**Background**

A robotics laboratory is building a child-sized humanoid to study how a robot learns to look at things. Before the body exists, the vision and control groups need its head and neck on the bench: a motorised head that turns on a neck and aims two eyes. The first units run without covers and have one camera; the other eye carries a dummy ball until its camera arrives.

**Goals**

- Neck: at least 40° of nod each way, 35° of sideways lean and 45° of turn, at 90°/s or more.
- Eyes: at least 35° up and down together, at 160°/s; at least 40° left and right, each on its own, at 400°/s.
- Eye centres 60 to 75 mm apart.
- The neck's angles are known at switch-on without moving it. The eyes may make a short reference move.
- A bump to the head should not damage a drive.
- The joints can carry a later face, shell, ears and second camera, up to 450 g.

**Constraints**

- Four units a year. A premium research device: function comes before cost.
- Upright and without loose cables, the head is at most 140 mm wide and 160 mm deep, and the whole unit at most 250 mm tall.
- It stands free on a bench, on a footprint of at most 420 x 300 mm, without tipping. Total mass, before those later parts, is at most 2 kg.
- 24 V supply with an external stop button; CAN bus for control.
- It carries the laboratory's camera: a lens head with two screws 22 mm apart, and a 57 x 64 mm board with holes on 51 x 57 mm and an IEEE 1394 cable.
- It carries an inertial unit of 38 x 53 x 21 mm and 30 g, fixed to the head.
- Indoor use in daily sessions. Cables must follow the full travel. Repair is with hand tools.

---

**What the neck has to hold up**

The later covers set the load, not the bare unit. With them I estimate 1.34 kg above the lowest joint, centred about 105 mm above its axis and 15 mm ahead. Leaning forward 45°, that needs 1.34 x 9.81 x (0.105 + 0.015) x 0.707 = 1.12 N m. Sideways, 1.24 kg at 80 mm and 40° needs 0.63 N m; with the head also turned 55°, its overhang brings that to about 0.76 N m. The turning joint carries 1.1 kg. With the neck leaning on both other joints and the centre 20 mm off the axis, it needs about 0.18 N m. All three are estimates until a finished head is weighed.

**Three joints in a row**

A platform on three pushrods would keep the motors low. With rods on a 30 mm radius, ±40° takes 39 mm of stroke, and the rod ends must swivel far beyond the 15° or so that small ones allow. I therefore stack three hinges: tilt 20 mm above the board, swing 33 mm higher, and pan crossing the swing axis. Stops at ±45°, ±40° and ±55° leave room beyond the brief.

**A motor inside its own bearing**

Hanging the next link on the gearhead's shaft would be shortest. But the swing's 0.76 N m acts crosswise on the tilt joint, and on two gearhead bearings some 10 mm apart that is 76 N each. Instead, a stainless sleeve of 23.96 mm surrounds the motor and is held in both end walls of a U-shaped frame. The next link is an aluminium barrel that turns on it in two bronze bushings, 34 mm apart between centres. Each then takes 22 N from that moment and about 7 N of weight, or 0.10 MPa on 24 x 12 mm. The 22 mm motor hangs inside with 0.15 mm all round.

A hub clamped on the 4 mm shaft drives the barrel through an L-shaped plate over the front wall. The hub is tightened last, where the barrel has put it, so clamping it puts no load along the gearhead's shaft. Under the pan housing a 0.3 mm stainless washer carries the head's weight.

**Drives against loads**

| Axis | Needed, N m | Rated, N m | Speed, °/s |
|---|---|---|---|
| Neck tilt | 1.12 | 1.225 | 105 |
| Neck swing | 0.76 | 1.041 | 147 |
| Neck pan | 0.18 | 0.295 | 122 |
| Eye tilt | 0.02 | 0.186 | 189 |
| Eye pan | small | 0.077 | 455 |

The eye tilt figure is the two 38 g pan motors, 30 mm behind the axis. Neck tilt has 0.1 N m left for friction and acceleration at full lean, so starts from there will be gentle. The controllers hold each motor's mean current to that of its rated torque.

**Bumps and end stops**

In each neck joint a slot in the barrel ends on the sloped horns of a stop block. Pan also has a slipping clutch, in which a disc spring presses the driven plate on the hub with about 253 N. Greased, it slips at 0.12 x 253 N x (7.4 + 4.4) mm = 0.36 N m, above the rated 0.295. Dry, it slips only at 0.6 N m; the gearhead's limit must be checked against that.

The same clutch at tilt would need some 860 N to hold 1.225 N m, and a worn one would let the head drop. There and at swing I screw the plate to the hub, with a tenon to carry the torque, so a hard blow still reaches the gears. Both joints need a clutch that slips between the rated torque and what the gearhead bears, and springs that carry the leaning head if the clutch wears or the power goes. Their sizes, and the room they take over the board at full nod, have to be worked out.

**Knowing the neck's angle**

Homing the neck would drive more than a kilogram into a stop at every start. Instead, each driven plate carries four block magnets, 33° apart, past a Hall sensor in the front wall. Each magnet is turned a quarter further than the last, so no field direction comes twice within the travel. The sensor reads past the pan clutch, so a slip loses nothing. The eyes are light, and creep to their stops for a zero.

**Fitting motors round the eyes**

With eye centres 68 mm apart and balls of 39 mm, 29 mm is left between them. The tilt motor is 50 mm long, so it can't lie on the eyes' axis. A 46 mm pan motor hung under each eye would swing about 41 mm forward at 40° of tilt. Belts move both out of the way. One, 6 mm wide, runs inside a 10 mm nose and tilts both eyes; a 3 mm belt under each eye pans it.

At rated torque the tilt belt pulls 0.186 / 0.00573 = 32.5 N, against 35 N for nine teeth. The pan belts pull 15.1 N against 15.6 N. That is little in hand, but wider belts would widen the nose and deepen the eye. How far the motors' current can be cut to spare them must be worked out. Each motor sits on a slotted plate that tightens its belt.

The eyes hang in forked arms, clamped on flats of one hardened 4 mm shaft, so they share one height of gaze. Both eyes have the same holder and frame, and take either a camera or a ball.

**Four sets a year**

No mould or casting pattern pays at this volume. The frames, barrels and most eye parts are milled from 6061 aluminium, which is light and threads well. Sleeves, hubs and pivots are stainless, where they rub or clamp. The belt cap, deck and thrust washer are laser cut. Milling asks for rounded inner corners and faces that a straight cutter can reach. One flat side carrier serves left and right, and already has the second camera's holes.

**Boards and moving leads**

Three equal controllers, two motors each, stand on three posts over the head. The inertial unit is strapped under the deck below them. Logic power comes in the CAN cable from ahead of the stop button, so position counts survive a stop.

The neck is full of motors, so cables hang outside. Leads that cross a joint are tied or clamped on both sides of it. The pan ribbon stands on edge between two clamps, so turning the head only rolls its loop.

**Building and servicing it**

1. Press the bushings into the barrels and screw the stops to their frames.
2. Screw the base to the board, lower in the barrel, then slide in sleeve and motor through the frame's slit rear wall. Fit hub and plate, and clamp the hub last.
3. Build swing and pan alike. Clamp the pan hub with the module upright and its housing pressed down on the washer.
4. Fit the head frame, tilt belt and shaft, then each eye as a finished unit.
5. Add carriers, sensors and boards. Wire each board's terminal before the next board covers it.

A belt can be inspected through a hole under the nose's cap.

**Check against the brief**

- Neck travel: met, at ±45°, ±40° and ±55° (±40°, ±35° and ±45° asked).
- Eye travel: met, at ±40° and ±45° (±35° and ±40° asked), each 2° short of its stops.
- Speeds: met on the drives' ratings (90, 160 and 400°/s asked); to be tested with the full load. Before its stops the neck is slowed to 20°/s. Over 10° this would miss the last 5° of the nod and lean asked for, so at tilt and swing it starts 5° before the stop, at 45 - 5 = 40° and 40 - 5 = 35°. Pan keeps its 10°, from 55 - 10 = 45°. The test must also show that the head still brakes in time.
- Eye spacing: met, 68 mm (60 to 75 asked).
- Neck angle at switch-on: met by design, as the field turns 314° over 110° of travel; each sensor needs one calibration run.
- Bumps: missed. Only pan has a clutch. What a knock on an eye does to its drive has to be worked out too.
- Later 450 g: to be tested. On estimated masses tilt has 9% in hand, before friction. Its missing springs must widen that.
- Head size: met, about 118 mm wide and 141 mm deep with its wiring (140 and 160 allowed). The tie on the right carrier has its tail cut off, which would stick out 66 mm and make the head nearly 180 mm wide.
- Height: met, 214 mm to the post nuts (250 allowed); the top terminal adds a few millimetres.
- Footprint and tipping: met. The board is 300 x 200 mm (420 x 300 allowed), and the leaning mass comes at most 85 mm forward of the axis, with the edge at 95 mm.
- Mass: met, about 1.6 kg of the 2 kg allowed, with the board, by estimate.
- Supply, bus, camera and inertial unit: met. Motors and logic take 24 V; camera (12 V) and inertial unit (5 V) are fed by their own cables. Lens screws and board holes match, at 22 and 51 x 57 mm.
- Cables over the full travel, and their life: to be tested. Both eye pan leads and the camera's bench cable bend tighter than is usual for moving leads, and need wider loops or finer cable before release.
- Daily sessions: not shown. Motor heat inside the sleeves and wear of bushings and belts have to be worked out.
- Repair with hand tools: met, with bearings changed together with the part that holds them. Bushings need a press, and the ball bearings are bonded in, so spare barrels, bearing blocks and eye arms are supplied with their bearings and pins fitted.
- Cost: not costed.

Other weak spots: there are no brakes, so the head can sink when unpowered and, until it has its springs, pinch a hand against the board. At full nod about 9 N acts along the swing axis, and the gearhead's shaft takes it until a bushing flange has closed its 0.1 mm gap. With the neck on its stops the side carriers clear the board by about 5.5 mm, and the eye tilt encoder by about 3.3 mm. The gearheads' face and shaft sizes, and the end load they allow, must be checked against the ordered units before milling.

The model below doesn't yet have the clutches and springs for tilt and swing, and I won't release it until it does.

design.py (build123d, millimetres) builds the pieces and their assembly, and ends with product, the parts list, where each made piece names the folder of its shop programs. Its other words: bodies: what moves as one, the first standing still; joins: how the copies of a body hold; joints: a tree, each at 0 in the pose drawn; stops: copies that meet at the end of a range; couples: gears, screws, belts and cables; order: each copy with the way it comes from, and how far; show: about six seconds of the product at work; yearly: how many are made in a year; spec: the ratings, loads, sizes and flows of such a product; drives: what moves each axis; tools: tool points with their payload; harnesses: wires and cables with their ends, holds and runs, cut to length. Part 1 of 3:

FILE: design.py
"""Six-axis head and neck of a child-sized research humanoid, as a bench prototype without covers."""
from collections import defaultdict
from math import acos, atan2, cos, degrees, hypot, pi, radians, sin

from build123d import *


# ---- Axes. The upright head looks along -y, and its left is +x.
TILT_HEIGHT, SWING_RISE = 20, 33
EYE_Y, EYE_Z, EYE_X = -54, 82.5, 34
POSE = {"neck tilt": -6, "neck swing": 17, "neck pan": -47, "eye tilt": -27, "left eye pan": 5, "right eye pan": -5}
TRAVEL = {"neck tilt": 45, "neck swing": 40, "neck pan": 55, "eye tilt": 42, "left eye pan": 47, "right eye pan": 47}  # each way from upright, to the stop
# The eyes take their zero from their stops, and work to 2 degrees short of them.

# ---- Holes and edges
PITCH = {1.6: 0.35, 2: 0.4, 2.5: 0.45, 3: 0.5, 8: 1.25}
CLEAR = {1.6: 1.8, 2: 2.2, 2.5: 2.7, 3: 3.2, 4: 4.5}
SINK = {1.6: 3.2, 2: 4.5, 2.5: 5.6, 3: 6.8, 4: 8}
LEAD_IN, DOWEL_D, DOWEL_L, SHORT_DOWEL_L = 0.3, 2, 6, 5
CBORE_D, SMALL_CBORE_D, SMALL_CBORE_DEPTH = 4.2, 3.4, 1.6
SLIP, JOURNAL_PLAY = 0.02, 0.01  # a bore over what is pushed or bonded into it, and a shaft under its bearing
STOP_THREAD, HUB_THREAD, SEAT_THREAD, NOSE_THREAD, BELT_CAP_THREAD, CARRIER_THREAD = 4.8, 6, 6.6, 6.6, 5.5, 7  # depths of blind holes

# ---- Bench board
BOARD_L, BOARD_W, BOARD_T, BOARD_Y, BOARD_TURN, BOARD_PILOT = 300, 200, 18, 5, 1.5, 2.8
PAD_L, PAD_W, PAD_T, PAD_AT = 24, 22, 5, (2, -39.5)

# ---- Neck modules. Their origin is on the front wall's inner face; the motor lies along +x, and the frame's floor is below.
WALL, SPAN, PAN_SPAN = 4, 48, 36
FLOOR_DROP, FLOOR_T, FRAME_R = 15.5, 3, 14
RING_R, LUG_W, LUG_TOP, PINCH_Z, SLIT = 15, 10, 18.4, 16.2, 1.2
BARREL_R, BARREL_FLAT, BARREL_GAP = 15, 14.5, 1
SLEEVE_D, SLEEVE_BORE, SLEEVE_PLAY, SLEEVE_OUT, RECESS = 24, 22.3, 0.04, 0.5, 1.5
BUSH_D, BUSH_L, BUSH_PRESS, BUSH_FLANGE_D, BUSH_FLANGE_T = 26, 12, 0.04, 28.6, 0.9
BUSH_BORE = SLEEVE_D + 0.03  # pressing in closes it by about 0.02
THRUST_D, THRUST_BORE, THRUST_T, THRUST_TAB = 29, 24.3, 0.3, 20  # the washer that the head stands on
PAN_GAP = BUSH_FLANGE_T + THRUST_T  # no play is left under the pan housing
STOP_W, STOP_SLOT, STOP_LEVEL, STOP_R, STOP_SCREW_Y = 5, 6, 3, 12.5, 9
STOP_HALF = {"neck tilt": 17, "neck swing": 16, "neck pan": 13}
HUB_D, HUB_L, HUB_GAP, HUB_SCREW_Y = 20, 8.5, 1, 7.2
TENON_W, TENON_H, TENON_PLAY = 6, 0.8, 0.06  # carries the torque from hub to plate
NECK_SHAFT_D, NECK_SHAFT_FLAT, NECK_SHAFT_L, PAN_SHAFT_L = 4, 1.5, 15, 12
NOTCH_W, NOTCH_L, CLAMP_GAP, CAP_T, CAP_L, CAP_SCREW_Y = 12, 7, 0.3, 3.5, 6, 3.9
PLATE_W, PLATE_T, PLATE_END, PLATE_SCREW = 20, 2.5, 7, (4.5, 8)
PLATE_KNEE, PLATE_TIP, PLATE_TIP_W, PLATE_ROOT_R, PLATE_EDGE_R = -5, -14, 9, 2.1, 1
PLATE_IN = -(WALL + HUB_GAP + HUB_L)
PLATE_OUT = PLATE_IN - PLATE_T
SENSOR_Z, SENSOR_W, SENSOR_T, SENSOR_BACK, SENSOR_L = -12.1, 3, 1.5, 3, 21
HOLDER_H, HOLDER_L, HOLDER_ARC_T, HOLDER_SCREW_Y = 3.6, 7, 1.2, 2
HOLDER_STEM, HOLDER_ARC, HOLDER_END, HOLDER_RIB = 38, 140, -6, 0.8  # the arc ends short of the hub's cap screws
MAGNET, MAGNET_PITCH, MAGNET_PLAY = (6, 3, 1.5), 33, 0.1
# North points in turn at the sensor, back along the row, away from the sensor, and on along the row. Over 110 degrees of the joint
# the sensor lies in 50 to 135 mT, and the field turns one way through 314 degrees, so no direction comes twice.
MAGNET_ROW = (("Magnet", 0), ("Lengthwise magnet", 0), ("Magnet", 180), ("Lengthwise magnet", 180))
MAGNET_ANGLES = [MAGNET_PITCH * (k - (len(MAGNET_ROW) - 1) / 2) for k in range(len(MAGNET_ROW))]
STUD_D, STUD_L, SPRING_D, SPRING_BORE, SPRING_T, SPRING_FITTED, NUT_AF, NUT_T = 8, 7.5, 18, 8.2, 0.5, 0.7, 13, 4  # overload clutch
LOCKER_L, LOCKER_W, LOCKER_T, LOCKER_LEG, LOCKER_SEAT, LOCKER_SCREW = 18, 8, 2.3, 3.5, 1, 1.7
LOCKER_CHANNEL, LOCKER_SWING = 7, 60
BASE_END_W, BASE_W, BASE_NOSE, BASE_SCREW = 35, 55, 32, (18.5, 15.5)
SEAT_SCREW = (8, 12)  # along and across the barrel that carries the next link
FOOT_L, FOOT_T, FOOT_SCREW = 7, 2.5, (3.5, 8)
EAR_Y, EAR_ROOT_R, EAR_SLOT_Y, EAR_SLOT = 19.5, 5, 16, (4, 2)  # an ear on the clamp ring's foot, to which the swing's leads are tied
RIGHT_EAR_Y, RIGHT_EAR_ROOT_R, RIGHT_EAR_X, RIGHT_EAR_HOLES = 22.5, 1.7, 1.5, (17, 20.4)
POST_W, POST_TOP_T, POST_ROOT_R, POST_SCREW_Y, POST_ROWS, POST_GRIP = 21, 2.6, 5, 7, (31, 52), 3
SHOULDER = 4.5
PAN_FACE = 61.5

# ---- Gearmotors: gearhead diameter and length, motor diameter and length, encoder diameter and length, pilot, face screws
# Their faces and shafts are estimates, to be checked against the units that are ordered
NECK_MOTOR = dict(gear=(22, 36), can=(22, 17), encoder=(22, 9), pilot=10, screw=2, circle=17, angles=(45, 135, 225, 315))
PAN_MOTOR = dict(gear=(16, 27), can=(17, 15), encoder=(17, 4), pilot=7, screw=2, circle=12, angles=(0, 180))
EYE_MOTOR = dict(gear=(14, 26), can=(13.6, 8), encoder=(15, 16), pilot=6, screw=1.6, circle=10, angles=(0, 180))
EYE_PAN_MOTOR = dict(EYE_MOTOR, gear=(14, 22))
EYE_SHAFT_D, EYE_SHAFT_FLAT, EYE_SHAFT_L = 3, 1.1, 10.5
PILOT_L, SHAFT_ROOT, FACE_THREAD = 1.5, 8, 5

# ---- Belt drives, 2 mm pitch
BELT_PITCH, BELT_BACK, BELT_CORD, BELT_PLAY = 2, 0.6, 0.25, 0.5
# A T2 tooth bears 6.5 N a centimetre of width. Tilt: 9 teeth in mesh bear 35 N, and 0.186 N m pulls 32.5 N. Pan: 8 bear 15.6 N, and 0.077 N m pulls 15.1 N.
TILT_BELT = dict(teeth=18, width=6, centres=54, flange=12.4)
PAN_BELT = dict(teeth=16, width=3, centres=30, flange=12)
TILT_BELT_ANGLE, TILT_BELT_X, PAN_BELT_ANGLE = 27, 0.25, 8
FLANGE_T, PULLEY_BOSS = 0.5, 0.5
TENSION_W, TENSION_T, TENSION_SLOT, TENSION_RIM = 16, 2, 1.5, (3.2, 4)
TENSION_SCREW, TILT_TENSION_SCREW = (4.8, 11.5), (8.6, 21)  # across and along the belt, from the motor

# ---- Head frame. Its origin is where swing and pan cross.
NOSE_W, NOSE_WALL, NOSE_FRONT, NOSE_TOP, NOSE_KNEE, NOSE_CHIN, BELT_WAY = 10, 1.3, -66, 90, 67, (-34, 24), 13
NOSE_SCREW_Z, BELT_CAP_T, BELT_CAP_L, BELT_CAP_SCREW = 81, 0.91, 18, (2.9, -63.4)
PULLEY_WAY, PEEP_D = 15, 5
BLOCK_T, BLOCK_FRONT, BLOCK_BACK, BLOCK_DROP, BLOCK_SPIGOT = 4.5, -9.5, 11.5, 11, 1
BLOCK_SCREWS = ((-6.5, -8), (8.5, 2))
TILT_SHAFT_D, TILT_SHAFT_FLAT, TILT_BEARING, PAN_BEARING, SHIM_T = 4, 1.6, (4, 9, 4), (3, 7, 3), 0.5  # 684ZZ and F683ZZ
COLLAR_L = 1.5  # a spacer sets the tilt pulley from the left inner ring; 1.5 stays free before the right one
TILT_PIN_R, TILT_PIN_ANGLE, TILT_PIN_OUT, GROOVE_W, GROOVE_DEPTH = 8, -63, 2.5, 2.6, 2.5  # the eye tilt's stop
YOKE_T, YOKE_GROOVE, YOKE_Z, YOKE_CHEEK, YOKE_MID = 6, 1, (30, 54), 20, 42
WING_Y, WING_Z, WING_FOOT, WING_SCREWS = (-4, 2), (36, 46), (43, 27), (31, 40)
CHEEK_BACK, WING_BEND = -7, (30, 32)
NOSE_BACK = -(BARREL_FLAT + YOKE_T - YOKE_GROOVE)
NOSE_SCREWS = (44.5, 50.5)
SHELF_TOP, SHELF_T, SHELF_W, SHELF_Y, SHELF_SCREW_X = 80, 3, 32, (-29.5, -19.5), 2.6
CARRIER_X, CARRIER_T, CARRIER_Y, CARRIER_Z = 50.5, 3, (-5, 62), (25, 122)
BAR_T, BAR_W, BAR_LUG_R, BAR_SCREWS = 12, 6, 4.5, (71, 77)
BAR_TIES, BAR_TIE_HOLE = ("inertial", "power", "CAN"), 3.5  # the bench cables hang from the rear bar, each tied through two of its holes
BAR_TIE_HOLES = ((40, -3.5), (33, -7), (26, -7), (19, -7))  # the first pair slants, and leads its cable outward
CARRIER_WINDOW, CARRIER_SIGHT = ((4, 32), (27, 32), (40, 46), (40, 53), (4, 53)), (50, 49)
CARRIER_HEEL, CARRIER_KNEE, CARRIER_BLEND = 30, 61, 10  # with the neck on all its stops the rear edge stays 5.5 over the board, more than any cable is thick
CAMERA_BOARD, CAMERA_HOLES, CAMERA_AT, CAMERA_GAP = (57, 64, 1.6), (51, 57), (24.5, 88.5), 3
FRONT_RIM = CAMERA_AT[0] - CARRIER_SIGHT[0] / 2 - CARRIER_Y[0]

# ---- Eyes. Their origin is on the tilt axis.
WEB_X, WEB_T, WEB_NOSE, ARM_CAP_L, ARM_FLAT_L = 10, 4, 9, 3.8, 4.4
FORK_IN, FORK_OUT, ARM_BRIDGE, TONGUE_R, PAN_FLANGE = 14, 16.5, (5, 13), 5.2, (8.1, 0.8)
BALL_R, PUPIL_D, PUPIL_BLEND, BALL_BORE, BALL_BORE_DEPTH, BALL_CONE, BALL_STEP = 19.5, 15.5, 1, 26, 7.5, 4, 6.4
BALL_THREAD, BALL_CBORE_DEPTH = 4.4, 1.2
RIM_R, RIM_H, RIM_FRONT, RIM_T, WINDOW = 19, 27, -4.5, 2, 23.4
WINDOW_R = 1.3  # the mill rounds the window's corners
GIMBAL_R, GIMBAL_T, GIMBAL_WINDOW, GIMBAL_BOSS = 18.5, 6, (18, 17), 8
RIM_SCREW, BALL_SCREW_X, LENS_SCREW_X = (14, 7), 16, 11
PIVOT_D, PIVOT_HEAD, PIVOT_IN, PIVOT_OUT, PIVOT_SCREW_Z = 3, (4.2, 1), 8.7, FORK_OUT + PAN_FLANGE[1], 10.4
PIVOT_FLAT_L = 4
GIMBAL_BACK = RIM_FRONT + RIM_T + GIMBAL_T
PAN_PIN_Y = (GIMBAL_BACK + DOWEL_D / 2) / cos(radians(TRAVEL["left eye pan"]))  # the holder's back meets this pin at both ends of the pan
ARM_SEAT = (9, 22)  # the tension plate's seat, along the belt
LENS_L, LENS_EAR = 10.5, 1.5
ANCHOR_H, ANCHOR_T, ANCHOR_LIP, ANCHOR_LEAN, ANCHOR_TONGUE, ANCHOR_ROOT_R, CAMERA_LEAD_D = 5, 2, 1, 30, 8, 1.3, 3.4

# ---- Electronics
CONTROLLER, CONTROLLER_Y = (30, 80, 1.2), 10
POSTS = ((-11, -26), (11, -26), (0, 46))
PILLAR_D, PILLAR_L, PILLAR_THREAD, DECK_T, LOW_SPACER, SPACER, CAP_NUT, ROD_L = 7, 29, 10, 2, 2.5, 10, 6, 40
IMU, IMU_Y, STRAP_Y, STRAP = (38, 53, 21), 8.5, (-1, 17), (2.5, 1.1)
PLUG_AT, PLUG_THREAD, PLUG_IN, PLUG_L = (2, 9), 5, 4, 9
COUPLER, TILT_COUPLER_AT, PAN_COUPLER_AT = (10, 9, 4.5), (30, 50), (-38, 41)
JAW_L, JAW_T, JAW_HEEL, JAW_SCREW, JAW_LUG = 6, 2.5, 3.8, 4.8, 2.5  # heel and screw are counted from the ribbon's middle
RIBBON_WAY, ROOT_CLAMP_Y = (5, 0.7), 8.5  # two jaws squeeze the pan ribbon by 0.1
BUNDLE_D, TIE_Z = 3.1, 70
MOUNT, MOUNT_AT, POST_MOUNT_AT, IMU_MOUNT_AT = (13, 13, 3.5), (2, 62), (-4, 4.5), (25, 96)
FRONT_MOUNT_X, REAR_MOUNT_X = -55, 35  # on the edges of the bench board
HEAD_SOCKET, BUS_SOCKET, CAMERA_MOUNT_AT = (-6, 13), (-8, -25), (0, -8)  # on the camera board's inner face
SADDLE, SADDLE_FOOT, SADDLE_SCREW = (7, 5, 5.8), 2, 6.5  # holds the camera's cable under its plug
SADDLE_AT = (CAMERA_AT[0] + BUS_SOCKET[0], CARRIER_Z[0] + 3)
DECK_Z = SHELF_TOP + PILLAR_L
CONTROLLER_Z = [DECK_Z + DECK_T + LOW_SPACER + k * (SPACER + CONTROLLER[2]) for k in range(3)]

X, Y, Z = Vector(1, 0, 0), Vector(0, 1, 0), Vector(0, 0, 1)
BOTH = (-1, 1)
ON_BASE = (Align.CENTER, Align.CENTER, Align.MIN)


def polar(r, angle):
    return r * cos(radians(angle)), r * sin(radians(angle))


def pulley_radius(belt):
    return belt["teeth"] * BELT_PITCH / (2 * pi) - BELT_CORD


def pulley_middle(belt):
    """From a pulley's flanged end to the middle of its belt."""
    return PULLEY_BOSS + FLANGE_T + (belt["width"] + BELT_PLAY) / 2


def pulley_length(belt):
    return 2 * pulley_middle(belt) - FLANGE_T


TILT_MOTOR_AT = (EYE_Y + polar(TILT_BELT["centres"], TILT_BELT_ANGLE)[1], EYE_Z - polar(TILT_BELT["centres"], TILT_BELT_ANGLE)[0])
TILT_PIN = polar(TILT_PIN_R, TILT_PIN_ANGLE)
PULLEY_L = pulley_length(PAN_BELT)


def at(origin, z_dir=Z, x_dir=None):
    """A place whose z axis points along z_dir."""
    return Plane(origin=origin, x_dir=x_dir, z_dir=z_dir).location


# A motor's place has its origin on the motor's face, z along the shaft and y toward the driven pulley.
TILT_MOTOR = at((NOSE_W / 2 + TENSION_T, *TILT_MOTOR_AT), -X, -Y) * Rot(0, 0, -TILT_BELT_ANGLE)


def pan_motor_place(side):
    return Pos(side * EYE_X, 0, TENSION_T - FORK_IN) * Rot(0, 0, -side * PAN_BELT_ANGLE) * at((0, PAN_BELT["centres"], 0), -Z, X)


def flank_lean(radius, half_width, bottom):
    """Of the straight flank of a module's end wall, in degrees."""
    return degrees(atan2(bottom, half_width) + acos(radius / hypot(half_width, bottom)))


ROOT_SEAT = Rot(-flank_lean(RING_R, FRAME_R, -FLOOR_DROP), 0, 0) * at((PAN_SPAN + WALL / 2, -RING_R, -ROOT_CLAMP_Y), -Y, X)  # the ribbon clamp's screw, on the pan frame
ANCHOR = Pos(0, GIMBAL_BACK) * Rot(0, 0, ANCHOR_LEAN)  # in the left eye, with y along the camera's lead


def tension_screws(motor, screw):
    """Where the two screws of a tension plate enter its seat."""
    return [(motor * Pos(s * screw[0], screw[1], TENSION_T)).position for s in BOTH]


# ---- Features that many pieces share
def block(xs, ys, zs, mode=Mode.ADD):
    with Locations((sum(xs) / 2, sum(ys) / 2, sum(zs) / 2)):
        Box(abs(xs[1] - xs[0]), abs(ys[1] - ys[0]), abs(zs[1] - zs[0]), mode=mode)


def disc(d, z0, z1, mode=Mode.ADD):
    with Locations((0, 0, (z0 + z1) / 2)):
        Cylinder(d / 2, abs(z1 - z0), mode=mode)


def holes(mouths, into, d, depth, sink=0):
    """Holes from their mouths along `into`; sink is the diameter of a 90 degree countersink or lead-in."""
    with Locations(*[at(mouth, into) for mouth in mouths]):
        Cylinder(d / 2, depth, align=ON_BASE, mode=Mode.SUBTRACT)
        if sink:
            Cone(sink / 2, d / 2, (sink - d) / 2, align=ON_BASE, mode=Mode.SUBTRACT)


def turned(*corners):
    """Revolves an outline of (radius, z) corners about z."""
    with BuildSketch(Plane.XZ, mode=Mode.PRIVATE) as section:
        Polygon(*corners, align=None)
    revolve(section.sketch, Axis.Z)


def corner_near(sketch, *points):
    return [sketch.vertices().sort_by_distance((*p, 0))[0] for p in points]


def face_screws(motor):
    return [polar(motor["circle"] / 2, a) for a in motor["angles"]]


# ======================================================================== Neck
def upright(x, radius, half_width, bottom):
    """An end wall of a module's frame: round about the axis, with straight flanks down to its foot."""
    touch = polar(radius, flank_lean(radius, half_width, bottom))
    with BuildSketch(Plane.YZ.offset(x), mode=Mode.PRIVATE) as outline:
        with BuildLine():
            Polyline((-touch[0], touch[1]), (-half_width, bottom), (half_width, bottom), touch)
            ThreePointArc(touch, (0, radius), (-touch[0], touch[1]))
        make_face()
    extrude(outline.sketch, WALL, dir=X)


def motor_seat(motor, sensor_side):
    """The sleeve's seat, pilot bore and screw holes for the gearhead, and the groove of the angle sensor."""
    holes([(0, 0, 0)], -X, SLEEVE_D, RECESS)
    holes([(-WALL, 0, 0)], X, motor["pilot"], WALL)
    holes([(-WALL, y, z) for y, z in face_screws(motor)], X, CLEAR[2], WALL, SINK[2])
    with BuildSketch(Plane.YZ.offset(-WALL), mode=Mode.PRIVATE) as groove:
        with Locations((sensor_side * (SENSOR_L / 2 - SENSOR_BACK), SENSOR_Z)):
            SlotCenterToCenter(SENSOR_L, SENSOR_W + 0.2)
    extrude(groove.sketch, SENSOR_T, dir=X, mode=Mode.SUBTRACT)


def sleeve_clamp(x):
    """The slit eye that pinches the sleeve."""
    middle = x + WALL / 2
    block((x, x + WALL), (-LUG_W / 2, LUG_W / 2), (0, LUG_TOP))
    holes([(x + WALL, 0, 0)], -X, SLEEVE_D, WALL, SLEEVE_D + 2 * LEAD_IN)
    block((x, x + WALL), (-SLIT / 2, SLIT / 2), (0, LUG_TOP), Mode.SUBTRACT)
    holes([(middle, LUG_W / 2, PINCH_Z)], -Y, CLEAR[2], LUG_W / 2)
    holes([(middle, 0, PINCH_Z)], -Y, 2, LUG_W / 2)


def stop_holes(span, underside):
    holes([(span / 2, s * STOP_SCREW_Y, underside) for s in BOTH], Z, CLEAR[2], -underside - FLOOR_DROP, SINK[2])


def base_screws():
    return [(a * BASE_SCREW[0], b * BASE_SCREW[1]) for a in BOTH for b in BOTH]


def make_bench_board():
    with BuildPart() as part:
        Box(BOARD_L, BOARD_W, BOARD_T, align=ON_BASE)
        mouths = [(Rot(0, 0, -BOARD_TURN) * Pos(x, y - BOARD_Y, BOARD_T)).position for x, y in base_screws()]
        holes(mouths, -Z, BOARD_PILOT, BOARD_T)
    return part.part


def make_rubber_pad():
    """A cushion under the chin of the swing module."""
    with BuildPart() as part:
        Box(PAD_L, PAD_W, PAD_T, align=ON_BASE)
        with BuildSketch(Plane.XY.offset(PAD_T)):
            with GridLocations(PAD_L / 3, PAD_W / 3, 3, 3):
                RectangleRounded(PAD_L / 3 - 1.6, PAD_W / 3 - 1.6, 0.8)
        extrude(amount=-1, mode=Mode.SUBTRACT)
    return part.part


def make_base():
    half = SPAN / 2 + WALL
    with BuildPart() as part:
        with BuildSketch(Plane.XY.offset(-TILT_HEIGHT)):
            with Locations((SPAN / 2, 0)):
                side = [(half, -BASE_END_W / 2), (half, BASE_END_W / 2), (BASE_NOSE / 2, BASE_W / 2), (-BASE_NOSE / 2, BASE_W / 2)]
                Polygon(*side, *[(-x, -y) for x, y in side], align=None)
        extrude(amount=TILT_HEIGHT - FLOOR_DROP)
        upright(-WALL, FRAME_R, BASE_END_W / 2, -FLOOR_DROP)
        upright(SPAN, RING_R, BASE_END_W / 2, -FLOOR_DROP)
        motor_seat(NECK_MOTOR, 1)
        sleeve_clamp(SPAN)
        stop_holes(SPAN, -TILT_HEIGHT)
        holes([(SPAN / 2 + x, y, -FLOOR_DROP) for x, y in base_screws()], -Z, CLEAR[4], TILT_HEIGHT - FLOOR_DROP, SINK[4])
    return part.part


def make_swing_cradle():
    underside = -FLOOR_DROP - FLOOR_T
    with BuildPart() as part:
        block((0, SPAN), (-FRAME_R, FRAME_R), (underside, -FLOOR_DROP))
        upright(-WALL, FRAME_R, FRAME_R, underside)
        motor_seat(NECK_MOTOR, -1)
        stop_holes(SPAN, underside)
        holes([(SPAN / 2 + a * SEAT_SCREW[1], b * SEAT_SCREW[0], -FLOOR_DROP) for a in BOTH for b in BOTH], -Z, CLEAR[2.5], FLOOR_T, SINK[2.5])
        holes([(SPAN / 2 + a * SEAT_SCREW[1], 0, underside) for a in BOTH], Z, DOWEL_D + SLIP, FLOOR_T, DOWEL_D + 2 * LEAD_IN)
        holes([(SPAN - FOOT_SCREW[0], s * FOOT_SCREW[1], underside) for s in BOTH], Z, 2.5, FLOOR_T)
        holes([(SPAN - FOOT_SCREW[0], 0, underside)], Z, DOWEL_D, FLOOR_T, DOWEL_D + 2 * LEAD_IN)
    return part.part


def make_clamp_ring():
    underside = -FLOOR_DROP - FLOOR_T - FOOT_T
    with BuildPart() as part:
        upright(0, RING_R, FRAME_R, underside + FOOT_T)
        block((-FOOT_L, WALL), (-EAR_Y, RIGHT_EAR_Y), (underside, underside + FOOT_T))
        for side, root in zip(BOTH, (EAR_ROOT_R, RIGHT_EAR_ROOT_R)):
            fillet(part.edges().filter_by(Axis.X).sort_by_distance((WALL / 2, side * FRAME_R, underside + FOOT_T))[0], root)
        holes([(RIGHT_EAR_X, y, underside) for y in RIGHT_EAR_HOLES], Z, CLEAR[2], FOOT_T)
        with BuildSketch(Plane.XY.offset(underside)):
            with Locations((-FOOT_L / 2, -EAR_SLOT_Y)):
                SlotOverall(*EAR_SLOT)
        extrude(amount=FOOT_T, mode=Mode.SUBTRACT)
        holes([(-FOOT_SCREW[0], 0, underside)], Z, DOWEL_D + SLIP, FOOT_T)
        sleeve_clamp(0)
        holes([(-FOOT_SCREW[0], s * FOOT_SCREW[1], underside) for s in BOTH], Z, CLEAR[2.5], FOOT_T, SINK[2.5])
    return part.part


def make_pan_frame():
    underside = -FLOOR_DROP - FLOOR_T
    with BuildPart() as part:
        block((0, PAN_SPAN + WALL), (-FRAME_R, FRAME_R), (underside, -FLOOR_DROP))
        upright(-WALL, FRAME_R, FRAME_R, underside)
        upright(PAN_SPAN, RING_R, FRAME_R, -FLOOR_DROP)
        motor_seat(PAN_MOTOR, -1)
        sleeve_clamp(PAN_SPAN)
        stop_holes(PAN_SPAN, underside)
        holes([(PAN_FACE - z, s * POST_SCREW_Y, underside) for z in POST_ROWS for s in BOTH], Z, 2, FLOOR_T)
        holes([(PAN_FACE - z, 0, underside) for z in POST_ROWS], Z, DOWEL_D + SLIP, FLOOR_T, DOWEL_D + 2 * LEAD_IN)
        holes([ROOT_SEAT.position], -ROOT_SEAT.z_axis.direction, 2, STOP_THREAD)
    return part.part


def barrel(span, square_to, shoulder=0, rear_gap=BARREL_GAP):
    """The moving link of a module: round below, square above, with one bore for both bushings and the slot that ends on the stop block."""
    start, end = BARREL_GAP, span - rear_gap
    with BuildSketch(Plane.YZ.offset(start), mode=Mode.PRIVATE) as tube:
        Circle(BARREL_R)
        with Locations((0, BARREL_FLAT)):
            Rectangle(BARREL_R, BARREL_R, align=(Align.CENTER, Align.MIN), mode=Mode.SUBTRACT)
    extrude(tube.sketch, end - start, dir=X)
    with BuildSketch(Plane.YZ.offset(start), mode=Mode.PRIVATE) as square:
        Rectangle(2 * BARREL_R, BARREL_FLAT, align=(Align.CENTER, Align.MIN))
        if shoulder:
            fillet(square.vertices().group_by(Axis.Y)[-1], shoulder)
    extrude(square.sketch, square_to - start, dir=X)
    holes([(start, 0, 0)], X, BUSH_D, end - start, BUSH_D + 2 * LEAD_IN)
    holes([(end, 0, 0)], -X, BUSH_D, BUSH_L, BUSH_D + 2 * LEAD_IN)
    block((span / 2 - STOP_SLOT / 2, span / 2 + STOP_SLOT / 2), (-BARREL_R, BARREL_R), (-BARREL_R, STOP_LEVEL), Mode.SUBTRACT)
    holes([(PLATE_SCREW[0], s * PLATE_SCREW[1], BARREL_FLAT) for s in BOTH], -Z, 2, 6)


def seat_screws(middle):
    return [(middle + a * SEAT_SCREW[0], b * SEAT_SCREW[1], BARREL_FLAT) for a in BOTH for b in BOTH]


def make_tilt_barrel():
    with BuildPart() as part:
        barrel(SPAN, SPAN / 2 + FRAME_R)
        holes(seat_screws(SPAN / 2), -Z, 2.5, SEAT_THREAD)
        holes([(SPAN / 2, s * SEAT_SCREW[1], BARREL_FLAT) for s in BOTH], -Z, DOWEL_D, 5, DOWEL_D + 2 * LEAD_IN)
    return part.part


def make_swing_barrel():
    front, back, top = SPAN / 2 + FLOOR_DROP + FLOOR_T, SPAN - BARREL_GAP, PAN_FACE + WALL
    with BuildPart() as part:
        with BuildSketch(Plane.XZ):  # the post that carries the pan module
            with BuildLine():
                root, toe = BARREL_FLAT + POST_ROOT_R, front - POST_ROOT_R
                Polyline((toe, BARREL_FLAT), (toe, 0), (back, 0), (back, root), (front + POST_TOP_T, top), (front, top), (front, root))
                RadiusArc((front, root), (toe, BARREL_FLAT), POST_ROOT_R)
            make_face()
        extrude(amount=BARREL_R, both=True)
        with BuildSketch(Plane.YZ):
            flank = [(BARREL_R, 0), (BARREL_R, BARREL_FLAT), (POST_W / 2, top)]
            Polygon(*flank, *[(-y, z) for y, z in reversed(flank)], align=None)
        extrude(amount=SPAN, dir=X, mode=Mode.INTERSECT)
        barrel(SPAN, back, SHOULDER)
        screws = [(back, s * POST_SCREW_Y, z) for z in POST_ROWS for s in BOTH]
        holes(screws, -X, CLEAR[2], back - front)
        holes(screws, -X, CBORE_D, back - front - POST_GRIP)
        holes([(front, 0, z) for z in POST_ROWS], X, DOWEL_D, back - front)
    return part.part


def make_pan_housing():
    with BuildPart() as part:
        barrel(PAN_SPAN, PAN_SPAN - PAN_GAP, rear_gap=PAN_GAP)
        holes(seat_screws(PAN_FACE - YOKE_MID), -Z, 2.5, SEAT_THREAD)
    return part.part


def make_bushing():
    bore, outside = BUSH_BORE / 2, (BUSH_D + BUSH_PRESS) / 2
    with BuildPart() as part:
        turned((bore + LEAD_IN, -BUSH_FLANGE_T), (BUSH_FLANGE_D / 2, -BUSH_FLANGE_T), (BUSH_FLANGE_D / 2, 0), (outside, 0), (outside, BUSH_L - LEAD_IN),
               (outside - LEAD_IN, BUSH_L), (bore + LEAD_IN, BUSH_L), (bore, BUSH_L - LEAD_IN), (bore, LEAD_IN - BUSH_FLANGE_T))
    return part.part


def make_thrust_washer():
    """Its tab lies against the frame's floor, so it can't turn."""
    with BuildPart() as part:
        with BuildSketch():
            Circle(THRUST_D / 2)
            RectangleRounded(THRUST_TAB, FLOOR_DROP - 0.1, 1, align=(Align.CENTER, Align.MAX))
            Circle(THRUST_BORE / 2, mode=Mode.SUBTRACT)
        extrude(amount=THRUST_T)
    return part.part


def sleeve(span):
    """The journal of a neck joint. Both walls of the frame carry it, and the gearmotor hangs clear inside."""
    outside, bore, length = (SLEEVE_D - SLEEVE_PLAY) / 2, SLEEVE_BORE / 2, RECESS + span + WALL + SLEEVE_OUT
    with BuildPart() as part:
        turned((bore, 0), (outside - LEAD_IN, 0), (outside, LEAD_IN), (outside, length - LEAD_IN), (outside - LEAD_IN, length),
               (bore + LEAD_IN, length), (bore, length - LEAD_IN))
    return part.part


def make_motor_sleeve():
    return sleeve(SPAN)


def make_pan_sleeve():
    return sleeve(PAN_SPAN)


def stop_block(joint):
    """Two horns whose slopes lie flat on the ends of the barrel's slot at the ends of the travel."""
    half, angle = STOP_HALF[joint], radians(TRAVEL[joint])

    def slope(y):
        return y, (STOP_LEVEL - abs(y) * sin(angle)) / cos(angle)

    with BuildPart() as part:
        with BuildSketch(Plane.YZ):
            Polygon((-half, -FLOOR_DROP), (half, -FLOOR_DROP), slope(half), slope(0), slope(-half), align=None)
            Circle(STOP_R, mode=Mode.SUBTRACT)
        extrude(amount=STOP_W / 2, both=True)
        holes([(0, s * STOP_SCREW_Y, -FLOOR_DROP) for s in BOTH], Z, 2, STOP_THREAD)
    return part.part


def make_tilt_stop():
    return stop_block("neck tilt")


def make_swing_stop():
    return stop_block("neck swing")


def make_pan_stop():
    return stop_block("neck pan")


def hub(bore_depth):
    """A disc with a notch in which the cap is drawn down on the flat of the gearhead's shaft."""
    floor = NECK_SHAFT_FLAT - CLAMP_GAP
    disc(HUB_D, 0, HUB_L)
    holes([(0, 0, 0)], Z, NECK_SHAFT_D, bore_depth, NECK_SHAFT_D + 2 * LEAD_IN)
    with BuildSketch(Plane.XZ.offset(-floor), mode=Mode.PRIVATE) as notch:
        RectangleRounded(NOTCH_W, 2 * NOTCH_L, 2.1)
    extrude(notch.sketch, HUB_D / 2, dir=Y, mode=Mode.SUBTRACT)
    holes([(s * CAP_SCREW_Y, floor, NOTCH_L / 2) for s in BOTH], -Y, 2, HUB_THREAD)


def make_clamp_hub():
    with BuildPart() as part:
        with BuildSketch(Plane.XY.offset(HUB_L)):
            Circle(HUB_D / 2)
            Rectangle(TENON_W - TENON_PLAY, HUB_D, mode=Mode.INTERSECT)
        extrude(amount=TENON_H)
        hub(HUB_L + TENON_H)
        holes([(0, s * HUB_SCREW_Y, 0) for s in BOTH], Z, 2, HUB_L + TENON_H)
    return part.part


def make_clutch_hub():
    with BuildPart() as part:
        disc(STUD_D, HUB_L, HUB_L + STUD_L)
        chamfer(part.edges().sort_by(Axis.Z)[-1], 0.5)
        hub(HUB_L + 1)
        holes([(s * LOCKER_SCREW, 0, HUB_L + STUD_L) for s in BOTH], -Z, 1.6, 4.2)
    return part.part


def cap(length):
    with BuildPart() as part:
        with BuildSketch():
            RectangleRounded(NOTCH_W - 0.2, length, length / 3)
        extrude(amount=CAP_T)
        holes([(s * CAP_SCREW_Y, 0, CAP_T) for s in BOTH], -Z, CLEAR[2], CAP_T)
    return part.part


def make_clamp_cap():
    return cap(CAP_L)


def driven_plate(part, bore, groove=0):
    """An angle from the hub, over the frame's front wall, to the top of the barrel."""
    top = BARREL_FLAT + PLATE_T
    with BuildSketch(Plane.YZ.offset(PLATE_OUT), mode=Mode.PRIVATE) as face:
        side = [(PLATE_TIP_W / 2, PLATE_TIP), (PLATE_W / 2, PLATE_KNEE), (PLATE_W / 2, top)]
        Polygon(*side, *[(-y, z) for y, z in reversed(side)], align=None)
    extrude(face.sketch, PLATE_T, dir=X)
    block((PLATE_IN, PLATE_END), (-PLATE_W / 2, PLATE_W / 2), (BARREL_FLAT, top))
    for corner, radius in (((PLATE_IN, 0, BARREL_FLAT), PLATE_ROOT_R), ((PLATE_OUT, 0, top), PLATE_EDGE_R)):
        fillet(part.edges().filter_by(Axis.Y).sort_by_distance(corner)[0], radius)
    if groove:
        block((PLATE_IN - groove, PLATE_IN), (-PLATE_W / 2, PLATE_W / 2), (-TENON_W / 2, TENON_W / 2), Mode.SUBTRACT)
    holes([(PLATE_IN - groove, 0, 0)], -X, bore, PLATE_T, bore + 2 * LEAD_IN)
    holes([(PLATE_SCREW[0], s * PLATE_SCREW[1], top) for s in BOTH], -Z, CLEAR[2], PLATE_T)
    holes([(PLATE_OUT, s * HOLDER_SCREW_Y, SENSOR_Z) for s in BOTH], X, CLEAR[1.6], PLATE_T)


def make_driven_plate():
    with BuildPart() as part:
        driven_plate(part, NECK_SHAFT_D + 0.2, TENON_H)
        holes([(PLATE_OUT, s * HUB_SCREW_Y, 0) for s in BOTH], X, CLEAR[2], PLATE_T)
    return part.part


def make_clutch_plate():
    with BuildPart() as part:
        driven_plate(part, STUD_D + 0.2)
    return part.part


def make_nut_locker():
    """Its slots span one flat of the nut, so the nut is locked wherever the slip torque puts it."""
    with BuildPart() as part:
        block((-LOCKER_W / 2, LOCKER_W / 2), (-LOCKER_L / 2, LOCKER_L / 2), (-LOCKER_LEG, LOCKER_T))
        block((-LOCKER_W / 2, LOCKER_W / 2), (-NUT_AF / 2 - 0.1, NUT_AF / 2 + 0.1), (-LOCKER_LEG, 0), Mode.SUBTRACT)
        block((-LOCKER_W / 2, LOCKER_W / 2), (-LOCKER_CHANNEL / 2, LOCKER_CHANNEL / 2), (LOCKER_SEAT, LOCKER_T), Mode.SUBTRACT)
        with BuildSketch():
            for middle in (90, 270):
                with BuildLine(mode=Mode.PRIVATE):
                    arc = CenterArc((0, 0), LOCKER_SCREW, middle - LOCKER_SWING / 2, LOCKER_SWING)
                SlotArc(arc, CLEAR[1.6])
        extrude(amount=LOCKER_SEAT, mode=Mode.SUBTRACT)
    return part.part


def sensor_arc(width, angle, thickness):
    """A band about the joint's axis that passes over the angle sensor."""
    with BuildSketch(Plane.XZ.rotated((0, 0, -90 - angle / 2)), mode=Mode.PRIVATE) as section:
        with Locations((-SENSOR_Z, thickness / 2)):
            Rectangle(width, thickness)
    revolve(section.sketch, Axis.Z, angle)


def make_magnet_holder():
    """Three ribs space the magnets, which are bonded between them."""
    rim = HOLDER_H / 2 - SENSOR_Z
    with BuildPart() as part:
        sensor_arc(HOLDER_H, HOLDER_ARC, HOLDER_ARC_T)
        with BuildSketch():
            Circle(rim)
            Circle(-SENSOR_Z, mode=Mode.SUBTRACT)
            with Locations(*[Rot(0, 0, angle) * Pos(0, SENSOR_Z) for angle in MAGNET_ANGLES]):
                Rectangle(MAGNET[0] + MAGNET_PLAY, 2 * MAGNET[1], mode=Mode.SUBTRACT)
            Polygon((0, 0), *[polar(2 * rim, MAGNET_ANGLES[k] - 90) for k in (0, -1)], align=None, mode=Mode.INTERSECT)
        extrude(amount=-HOLDER_RIB)
        block((-rim, rim), (HOLDER_END, 0), (0, HOLDER_ARC_T), Mode.SUBTRACT)
        sensor_arc(HOLDER_H, HOLDER_STEM, HOLDER_L)
        holes([(s * HOLDER_SCREW_Y, SENSOR_Z, HOLDER_L) for s in BOTH], -Z, 1.6, 4.8)
    return part.part


# ======================================================================== Head frame
def yoke_screws():
    return [(b * SEAT_SCREW[1], -BARREL_FLAT - YOKE_T, YOKE_MID + a * SEAT_SCREW[0]) for a in BOTH for b in BOTH]


def make_yoke():
    """Straddles the pan housing; carries the eye support in a groove and a side carrier on each wing."""
    front = -BARREL_FLAT - YOKE_T
    with BuildPart() as part:
        block((0, YOKE_CHEEK), (front, -BARREL_FLAT), YOKE_Z)
        with BuildSketch(Plane.XY.offset(WING_Z[0])) as plan:
            cheek, bend, root = (YOKE_CHEEK, CHEEK_BACK), (WING_BEND[1], WING_Y[0]), BARREL_R + 0.05
            knee = WING_FOOT[0] - (WING_Z[0] - WING_FOOT[1])
            armpit = (YOKE_CHEEK, -BARREL_FLAT - 1)
            Polygon((root, front), (YOKE_CHEEK, front), armpit, bend, (knee, WING_Y[0]), (knee, WING_Y[1]), (WING_BEND[0], WING_Y[1]), cheek, (root, CHEEK_BACK), align=None)
            fillet(corner_near(plan, armpit, cheek, bend), 4.5)
        extrude(amount=WING_Z[1] - WING_Z[0])
        with BuildSketch(Plane.XZ.offset(-WING_Y[1])) as foot:
            Polygon((knee, WING_Z[0]), WING_FOOT, (CARRIER_X, WING_FOOT[1]), (CARRIER_X, WING_Z[1]), (knee, WING_Z[1]), align=None)
            fillet(corner_near(foot, (CARRIER_X, WING_Z[1])), 3.5)
        extrude(amount=WING_Y[1] - WING_Y[0])
        mirror(about=Plane.YZ)
        block((-NOSE_W / 2 - 0.03, NOSE_W / 2 + 0.03), (front, NOSE_BACK), YOKE_Z, Mode.SUBTRACT)
        holes(yoke_screws(), Y, CLEAR[2.5], YOKE_T, SINK[2.5])
        holes([(0, -BARREL_FLAT, z) for z in NOSE_SCREWS], -Y, CLEAR[2.5], YOKE_T, SINK[2.5])
        for side in BOTH:
            holes([(side * CARRIER_X, sum(WING_Y) / 2, z) for z in WING_SCREWS], -X * side, 2.5, CARRIER_THREAD)
    return part.part


def make_ribbon_jaw():
    """Two of them, face to face, clamp the neck pan's ribbon."""
    with BuildPart() as part:
        with BuildSketch(), Locations((JAW_HEEL, 0)):
            RectangleRounded(JAW_HEEL + JAW_SCREW + JAW_LUG, JAW_L, 0.5, align=(Align.MAX, Align.CENTER))
        extrude(amount=JAW_T)
        Box(RIBBON_WAY[0], JAW_L, RIBBON_WAY[1], mode=Mode.SUBTRACT)
        holes([(-JAW_SCREW, 0, 0)], Z, CLEAR[2], JAW_T)
    return part.part


def make_eye_support():
    """The nose between the eyes: the tilt belt runs in a pocket that opens to the right."""
    left, shelf = NOSE_W / 2, SHELF_TOP - SHELF_T
    slack = polar(TENSION_SLOT / 2, TILT_BELT_ANGLE - 90)
    belt_end = (TILT_MOTOR_AT[0] + slack[0], TILT_MOTOR_AT[1] + slack[1])
    with BuildPart() as part:
        with BuildSketch(Plane.YZ) as outline:
            heel = (SHELF_Y[0] - 3, shelf)
            Polygon((NOSE_FRONT, NOSE_TOP), (NOSE_FRONT, NOSE_KNEE), NOSE_CHIN, (NOSE_BACK - 1.5, NOSE_CHIN[1]), (NOSE_BACK, YOKE_Z[0]),
                    (NOSE_BACK, shelf), heel, (EYE_Y + BLOCK_BACK, NOSE_TOP), align=None)
            fillet(corner_near(outline, heel), 5)
        extrude(amount=left, both=True)
        with BuildSketch(Plane.YZ.offset(-left)):
            with BuildLine():
                Line((EYE_Y, EYE_Z), belt_end)
                offset(amount=BELT_WAY / 2)
            make_face()
        extrude(amount=NOSE_W - NOSE_WALL, dir=X, mode=Mode.SUBTRACT)
        holes([(left, EYE_Y, EYE_Z)], -X, BELT_WAY, NOSE_WALL, BELT_WAY + 2 * LEAD_IN)
        holes([(left, *TILT_MOTOR_AT)], -X, PULLEY_WAY, NOSE_W)
        holes([(left, EYE_Y + y, EYE_Z + z) for y, z in BLOCK_SCREWS], -X, 2, NOSE_W)
        holes(tension_screws(TILT_MOTOR, TILT_TENSION_SCREW), -X, 2, NOSE_THREAD)
        holes([(0, NOSE_BACK, z) for z in NOSE_SCREWS], -Y, 2.5, NOSE_THREAD)
        holes([(s * SHELF_SCREW_X, sum(SHELF_Y) / 2, shelf) for s in BOTH], -Z, 2, NOSE_THREAD)
        holes([(s * BELT_CAP_SCREW[0], BELT_CAP_SCREW[1], NOSE_TOP) for s in BOTH], -Z, 2, BELT_CAP_THREAD)
        holes([(0, EYE_Y, NOSE_TOP)], -Z, PEEP_D, 3)  # to look at the belt
        holes([(0, NOSE_FRONT, NOSE_SCREW_Z)], Y, 3, 8)  # for the face cover
    return part.part


def make_belt_cap():
    with BuildPart() as part:
        block((-NOSE_W / 2, NOSE_W / 2), (0, BELT_CAP_L), (0, BELT_CAP_T))
        holes([(s * BELT_CAP_SCREW[0], BELT_CAP_SCREW[1] - NOSE_FRONT, 0) for s in BOTH], Z, CLEAR[2], BELT_CAP_T)
    return part.part


def make_left_bearing_block():
    _, outside, width = TILT_BEARING
    with BuildPart() as part:
        block((0, BLOCK_T), (BLOCK_FRONT, BLOCK_BACK), (-BLOCK_DROP, NOSE_TOP - EYE_Z))
        with BuildSketch(Plane.YZ):
            Circle(BELT_WAY / 2 - 0.02)
        extrude(amount=-BLOCK_SPIGOT)
        holes([(BLOCK_T, 0, 0)], -X, outside - 2, BLOCK_T + BLOCK_SPIGOT)
        holes([(BLOCK_T, 0, 0)], -X, outside + SLIP, width, outside + 2 * LEAD_IN)
        holes([(BLOCK_T, y, z) for y, z in BLOCK_SCREWS], -X, CLEAR[2], BLOCK_T)
        holes([(BLOCK_T, y, z) for y, z in BLOCK_SCREWS], -X, CBORE_D, 2.2)
        with BuildSketch(Plane.YZ.offset(BLOCK_T)):  # the eye arm's pin runs in this groove, and stops at its ends
            half = TRAVEL["eye tilt"] - degrees((GROOVE_W - DOWEL_D) / 2 / TILT_PIN_R)
            with BuildLine(mode=Mode.PRIVATE):
                arc = CenterArc((0, 0), TILT_PIN_R, TILT_PIN_ANGLE - half, 2 * half)
            SlotArc(arc, GROOVE_W)
        extrude(amount=-GROOVE_DEPTH, mode=Mode.SUBTRACT)
    return part.part


def mirrored(piece):
    with BuildPart() as part:
        add(piece)
        mirror(about=Plane.YZ, mode=Mode.REPLACE)
    return part.part


def make_right_bearing_block():
    return mirrored(make_left_bearing_block())


def tension_plate(screw, sink=0):
    """Carries a gearmotor, and slides on two slots to tighten its belt."""
    half, end = screw[0] + TENSION_RIM[0], screw[1] + TENSION_RIM[1]
    with BuildPart() as part:
        with BuildSketch() as outline:
            side = [(TENSION_W / 2, 0), (half, screw[1] - TENSION_RIM[1]), (half, end)]
            Polygon(*side, *[(-x, y) for x, y in reversed(side)], align=None)
            fillet(outline.vertices().group_by(Axis.Y)[-1], TENSION_RIM[0])
            Circle(TENSION_W / 2)
            with Locations(*[(s * screw[0], screw[1]) for s in BOTH]):
                SlotCenterToCenter(TENSION_SLOT, CLEAR[2], rotation=90, mode=Mode.SUBTRACT)
        extrude(amount=TENSION_T)
        holes([(0, 0, 0)], Z, EYE_MOTOR["pilot"], TENSION_T, EYE_MOTOR["pilot"] + 2 * LEAD_IN)
        holes([(x, y, TENSION_T) for x, y in face_screws(EYE_MOTOR)], -Z, CLEAR[1.6], TENSION_T, sink)
    return part.part


def make_tension_plate():
    return tension_plate(TENSION_SCREW)

def make_tilt_tension_plate():
    return tension_plate(TILT_TENSION_SCREW, SINK[1.6])


def make_shelf():
    with BuildPart() as part:
        with BuildSketch():
            RectangleRounded(SHELF_W, SHELF_Y[1] - SHELF_Y[0], 1)
        extrude(amount=SHELF_T)
        holes([(s * SHELF_SCREW_X, 0, 0) for s in BOTH], Z, CLEAR[2], SHELF_T)
        holes([(x, y - sum(SHELF_Y) / 2, 0) for x, y in POSTS[:2]], Z, CLEAR[3], SHELF_T)
    return part.part


def camera_holes():
    return [(CAMERA_AT[0] + a * CAMERA_HOLES[0] / 2, CAMERA_AT[1] + b * CAMERA_HOLES[1] / 2) for a in BOTH for b in BOTH]


def carrier_screws():
    return [(sum(WING_Y) / 2, z) for z in WING_SCREWS] + [(CARRIER_Y[1] - BAR_W / 2, z) for z in BAR_SCREWS]


def make_side_carrier():
    """Lies flat: its x and y are the head's y and z."""
    with BuildPart() as part:
        with BuildSketch() as outline:
            (front, back), (low, high) = CARRIER_Y, CARRIER_Z
            square, blunt = [(back, high), (front, high), (front, low)], [(CARRIER_HEEL, low), (back, CARRIER_KNEE)]
            Polygon(*square, *blunt, align=None)
            fillet(corner_near(outline, *square), 4)
            fillet(corner_near(outline, *blunt), CARRIER_BLEND)
            with Locations(CAMERA_AT):
                RectangleRounded(*CARRIER_SIGHT, 4, mode=Mode.SUBTRACT)
            Polygon(*CARRIER_WINDOW, align=None, mode=Mode.SUBTRACT)
            fillet(corner_near(outline, *CARRIER_WINDOW), 4)
            with Locations(*camera_holes()):
                Circle(CLEAR[2] / 2, mode=Mode.SUBTRACT)
            with Locations(*carrier_screws()):
                Circle(CLEAR[2.5] / 2, mode=Mode.SUBTRACT)
        extrude(amount=CARRIER_T)
        holes([(SADDLE_AT[0] - SADDLE_SCREW, SADDLE_AT[1], 0)], Z, 2, CARRIER_T)
    return part.part


def make_rear_bar():
    """Ties the side carriers together; its origin is under the rear post."""
    back = CARRIER_Y[1] - POSTS[2][1]
    with BuildPart() as part:
        with BuildSketch() as outline:
            with Locations((0, back - BAR_W / 2)):
                Rectangle(2 * CARRIER_X, BAR_W)
            Rectangle(2 * BAR_LUG_R, back, align=(Align.CENTER, Align.MIN))
            Circle(BAR_LUG_R)
            fillet(corner_near(outline, (BAR_LUG_R, back - BAR_W), (-BAR_LUG_R, back - BAR_W)), 3.5)
        extrude(amount=-BAR_T)
        holes([(0, 0, 0)], -Z, CLEAR[3], BAR_T)
        holes([(x, back, z) for x, z in BAR_TIE_HOLES], -Y, BAR_TIE_HOLE, BAR_W)
        for side in BOTH:
            holes([(side * CARRIER_X, back - BAR_W / 2, z - SHELF_TOP) for z in BAR_SCREWS], -X * side, 2.5, CARRIER_THREAD)
    return part.part


def make_pillar():
    with BuildPart() as part:
        disc(PILLAR_D, 0, PILLAR_L)
        chamfer(part.edges().filter_by(GeomType.CIRCLE), LEAD_IN)
        holes([(0, 0, 0)], Z, 3, PILLAR_THREAD)
        holes([(0, 0, PILLAR_L)], -Z, 3, PILLAR_THREAD)
    return part.part


def make_deck():
    """Insulates the lowest controller, and has the inertial unit strapped under it."""
    with BuildPart() as part:
        with BuildSketch():
            with Locations((0, CONTROLLER_Y)):
                RectangleRounded(CONTROLLER[0] - 1, CONTROLLER[1] - 1, 2)
            with Locations(*[(0, y) for y in STRAP_Y]):
                RectangleRounded(IMU[0], STRAP[0] + 2, 0.5)
            with Locations(*POSTS):
                Circle(CLEAR[3] / 2, mode=Mode.SUBTRACT)
            with Locations((0, POSTS[0][1] - 3)):  # room for the terminal's pins
                RectangleRounded(10, 12, 1, mode=Mode.SUBTRACT)
        extrude(amount=DECK_T)
    return part.part


def make_controller():
    with BuildPart() as part:
        Box(*CONTROLLER, align=ON_BASE)
        holes([(x, y - CONTROLLER_Y, 0) for x, y in POSTS], Z, CLEAR[3], CONTROLLER[2])
    return part.part


# ======================================================================== Eyes
def make_tilt_shaft():
    half = WEB_X + WEB_T
    with BuildPart() as part:
        disc(TILT_SHAFT_D - JOURNAL_PLAY, -half, half)
        chamfer(part.edges().filter_by(GeomType.CIRCLE), LEAD_IN)
        for flat in ((-half, ARM_FLAT_L - half), (-PULLEY_L / 2, PULLEY_L / 2), (half - ARM_FLAT_L, half)):
            block((-TILT_SHAFT_D, TILT_SHAFT_D), (TILT_SHAFT_FLAT, TILT_SHAFT_D), flat, Mode.SUBTRACT)
    return part.part


def make_left_eye_arm():
    """A fork that a cap clamps on the tilt shaft's flat, with a pan bearing above and below the eye and the pan motor's seat behind it."""
    along_belt, front = Pos(EYE_X, 0) * Rot(0, 0, -PAN_BELT_ANGLE), CLAMP_GAP - TILT_SHAFT_FLAT
    with BuildPart() as part:
        with BuildSketch(Plane.YZ.offset(WEB_X)):
            lower = [(front, -WEB_NOSE), (ARM_BRIDGE[0], -FORK_OUT), (ARM_BRIDGE[1], -FORK_OUT)]
            Polygon(*lower, *[(y, -z) for y, z in reversed(lower)], align=None)
        extrude(amount=WEB_T, dir=X)
        for level in (-FORK_OUT, FORK_IN):
            with BuildSketch(Plane.XY.offset(level)) as prong:
                inner = (EYE_X - TONGUE_R, ARM_BRIDGE[0])
                Polygon((WEB_X, ARM_BRIDGE[0]), inner, (inner[0], 0), (EYE_X + TONGUE_R, 0), (EYE_X + TONGUE_R, ARM_BRIDGE[1]), (WEB_X, ARM_BRIDGE[1]), align=None)
                fillet(corner_near(prong, inner), 2.5)
                with Locations(along_belt):
                    Circle(TONGUE_R)
                    if level < 0:
                        with Locations((0, ARM_SEAT[0])):
                            RectangleRounded(TENSION_W, ARM_SEAT[1] - ARM_SEAT[0], 2, align=(Align.CENTER, Align.MIN))
            extrude(amount=FORK_OUT - FORK_IN)
        for side in BOTH:
            holes([(EYE_X, 0, side * FORK_OUT)], -Z * side, PAN_BEARING[1] + SLIP, FORK_OUT, PAN_BEARING[1] + LEAD_IN)
        holes(tension_screws(pan_motor_place(1), TENSION_SCREW), -Z, 2, FORK_OUT - FORK_IN)
        holes([(WEB_X, 0, 0)], X, TILT_SHAFT_D + SLIP, WEB_T, TILT_SHAFT_D + 2 * LEAD_IN)
        holes([(WEB_X + WEB_T / 2, front, s * CAP_SCREW_Y) for s in BOTH], Y, 2, HUB_THREAD)
        holes([(WEB_X, *TILT_PIN)], X, DOWEL_D, WEB_T, DOWEL_D + 2 * LEAD_IN)
        holes([(EYE_X, PAN_PIN_Y, -FORK_OUT)], Z, DOWEL_D, FORK_OUT - FORK_IN, DOWEL_D + LEAD_IN)
    return part.part


def make_right_eye_arm():
    return mirrored(make_left_eye_arm())


def make_arm_cap():
    return cap(ARM_CAP_L)


def make_lower_pivot():
    length = PIVOT_OUT - PIVOT_IN + PULLEY_L
    with BuildPart() as part:
        disc(PIVOT_D - JOURNAL_PLAY, 0, length)
        chamfer(part.edges().filter_by(GeomType.CIRCLE), LEAD_IN)
        for flat in ((0, PIVOT_FLAT_L), (length - PULLEY_L, length)):
            block((-PIVOT_D, PIVOT_D), (EYE_SHAFT_FLAT, PIVOT_D), flat, Mode.SUBTRACT)
    return part.part


def make_upper_pivot():
    length = PIVOT_OUT - PIVOT_IN
    with BuildPart() as part:
        disc(PIVOT_D - JOURNAL_PLAY, 0, length)
        chamfer(part.edges().sort_by(Axis.Z)[0], LEAD_IN)
        disc(PIVOT_HEAD[0], length, length + PIVOT_HEAD[1])
        block((-PIVOT_D, PIVOT_D), (EYE_SHAFT_FLAT, PIVOT_D), (0, PIVOT_FLAT_L), Mode.SUBTRACT)
    return part.part


def rim_screws(y):
    return [(a * RIM_SCREW[0], y, b * RIM_SCREW[1]) for a in BOTH for b in BOTH]


def make_camera_holder():
    front = RIM_FRONT + RIM_T
    with BuildPart() as part:
        with BuildSketch(Plane.XZ.offset(-front)):
            Circle(GIMBAL_R)
            Rectangle(2 * GIMBAL_R, RIM_H, mode=Mode.INTERSECT)
            RectangleRounded(*GIMBAL_WINDOW, 2.5, mode=Mode.SUBTRACT)
        extrude(amount=GIMBAL_T, dir=Y)
        for side in BOTH:  # two bosses locate the frame by its window
            block((-GIMBAL_BOSS / 2, GIMBAL_BOSS / 2), (RIM_FRONT, front), (side * GIMBAL_WINDOW[1] / 2, side * (WINDOW / 2 - 0.05)))
        holes(rim_screws(front) + [(s * BALL_SCREW_X, front, 0) for s in BOTH], Y, CLEAR[1.6], GIMBAL_T)
        holes(rim_screws(front + GIMBAL_T), -Y, SMALL_CBORE_D, SMALL_CBORE_DEPTH)
        holes([(s * BALL_SCREW_X, front + GIMBAL_T, 0) for s in BOTH], -Y, SMALL_CBORE_D, BALL_CBORE_DEPTH)
        holes([(s * LENS_SCREW_X, front, 0) for s in BOTH], Y, 2, GIMBAL_T)
        for side in BOTH:
            holes([(0, 0, side * RIM_H / 2)], -Z * side, PIVOT_D + SLIP, RIM_H / 2, PIVOT_D + 2 * LEAD_IN)
            holes([(0, front + GIMBAL_T, side * PIVOT_SCREW_Z)], -Y, 2, front + GIMBAL_T)
    return part.part


def make_lead_anchor():
    """The camera's lead is tied to its tongue, close to where the eye's axes cross. A lip in the holder's window keeps it from turning."""
    side = CAMERA_LEAD_D / 2
    with BuildPart() as part:
        with BuildSketch() as outline:
            with Locations(ANCHOR):  # the tongue thickens toward its tip, so that the tie stays on
                Polygon((side, -2 * ANCHOR_T), (side + ANCHOR_T / 2, -2 * ANCHOR_T), (side + ANCHOR_T + 0.4, ANCHOR_TONGUE), (side, ANCHOR_TONGUE), align=None)
            with Locations((side + 0.4, GIMBAL_BACK)):
                Rectangle(LENS_SCREW_X, ANCHOR_T, align=(Align.MIN, Align.MIN))
                Rectangle(2 * LENS_SCREW_X, ANCHOR_TONGUE, align=(Align.CENTER, Align.MAX), mode=Mode.SUBTRACT)
            fillet(corner_near(outline, (side + 1, GIMBAL_BACK + ANCHOR_T)), ANCHOR_ROOT_R)
            with Locations((GIMBAL_WINDOW[0] / 2 - 0.05, GIMBAL_BACK)):
                Rectangle(ANCHOR_T, ANCHOR_LIP, align=(Align.MAX, Align.MAX))
        extrude(amount=ANCHOR_H / 2, both=True)
        holes([(LENS_SCREW_X, GIMBAL_BACK, 0)], Y, CLEAR[2], ANCHOR_T)
    return part.part


def make_eye_frame():
    with BuildPart() as part:
        with BuildSketch(Plane.XZ.offset(-RIM_FRONT)):
            Circle(RIM_R)
            Rectangle(2 * RIM_R, RIM_H, mode=Mode.INTERSECT)
            RectangleRounded(WINDOW, WINDOW, WINDOW_R, mode=Mode.SUBTRACT)
            SlotCenterToCenter(2 * LENS_SCREW_X, 4.6, mode=Mode.SUBTRACT)
        extrude(amount=RIM_T, dir=Y)
        holes(rim_screws(RIM_FRONT), Y, 1.6, RIM_T)
        holes([(s * BALL_SCREW_X, RIM_FRONT, 0) for s in BOTH], Y, CLEAR[1.6], RIM_T)
    return part.part


def make_eyeball():
    """The front of a ball; z is the line of sight, and the origin the ball's centre."""
    back = -RIM_FRONT
    with BuildPart() as part:
        with BuildSketch(Plane.XZ) as section:
            Circle(BALL_R)
            Polygon((BALL_BORE / 2, back), (BALL_R, back), (BALL_R, BALL_R), (PUPIL_D / 2, BALL_R), (PUPIL_D / 2, back + BALL_BORE_DEPTH),
                    (BALL_BORE / 2, back + BALL_BORE_DEPTH - BALL_CONE), align=None, mode=Mode.INTERSECT)
            fillet(corner_near(section, (PUPIL_D / 2, BALL_R)), PUPIL_BLEND)
        revolve(axis=Axis.Z)
        for side in BOTH:  # steps that clear the fork
            block((-BALL_R, BALL_R), (side * RIM_H / 2, side * BALL_R), (back, BALL_STEP), Mode.SUBTRACT)
        holes([(s * BALL_SCREW_X, 0, back) for s in BOTH], Z, 1.6, BALL_THREAD)
    return part.part
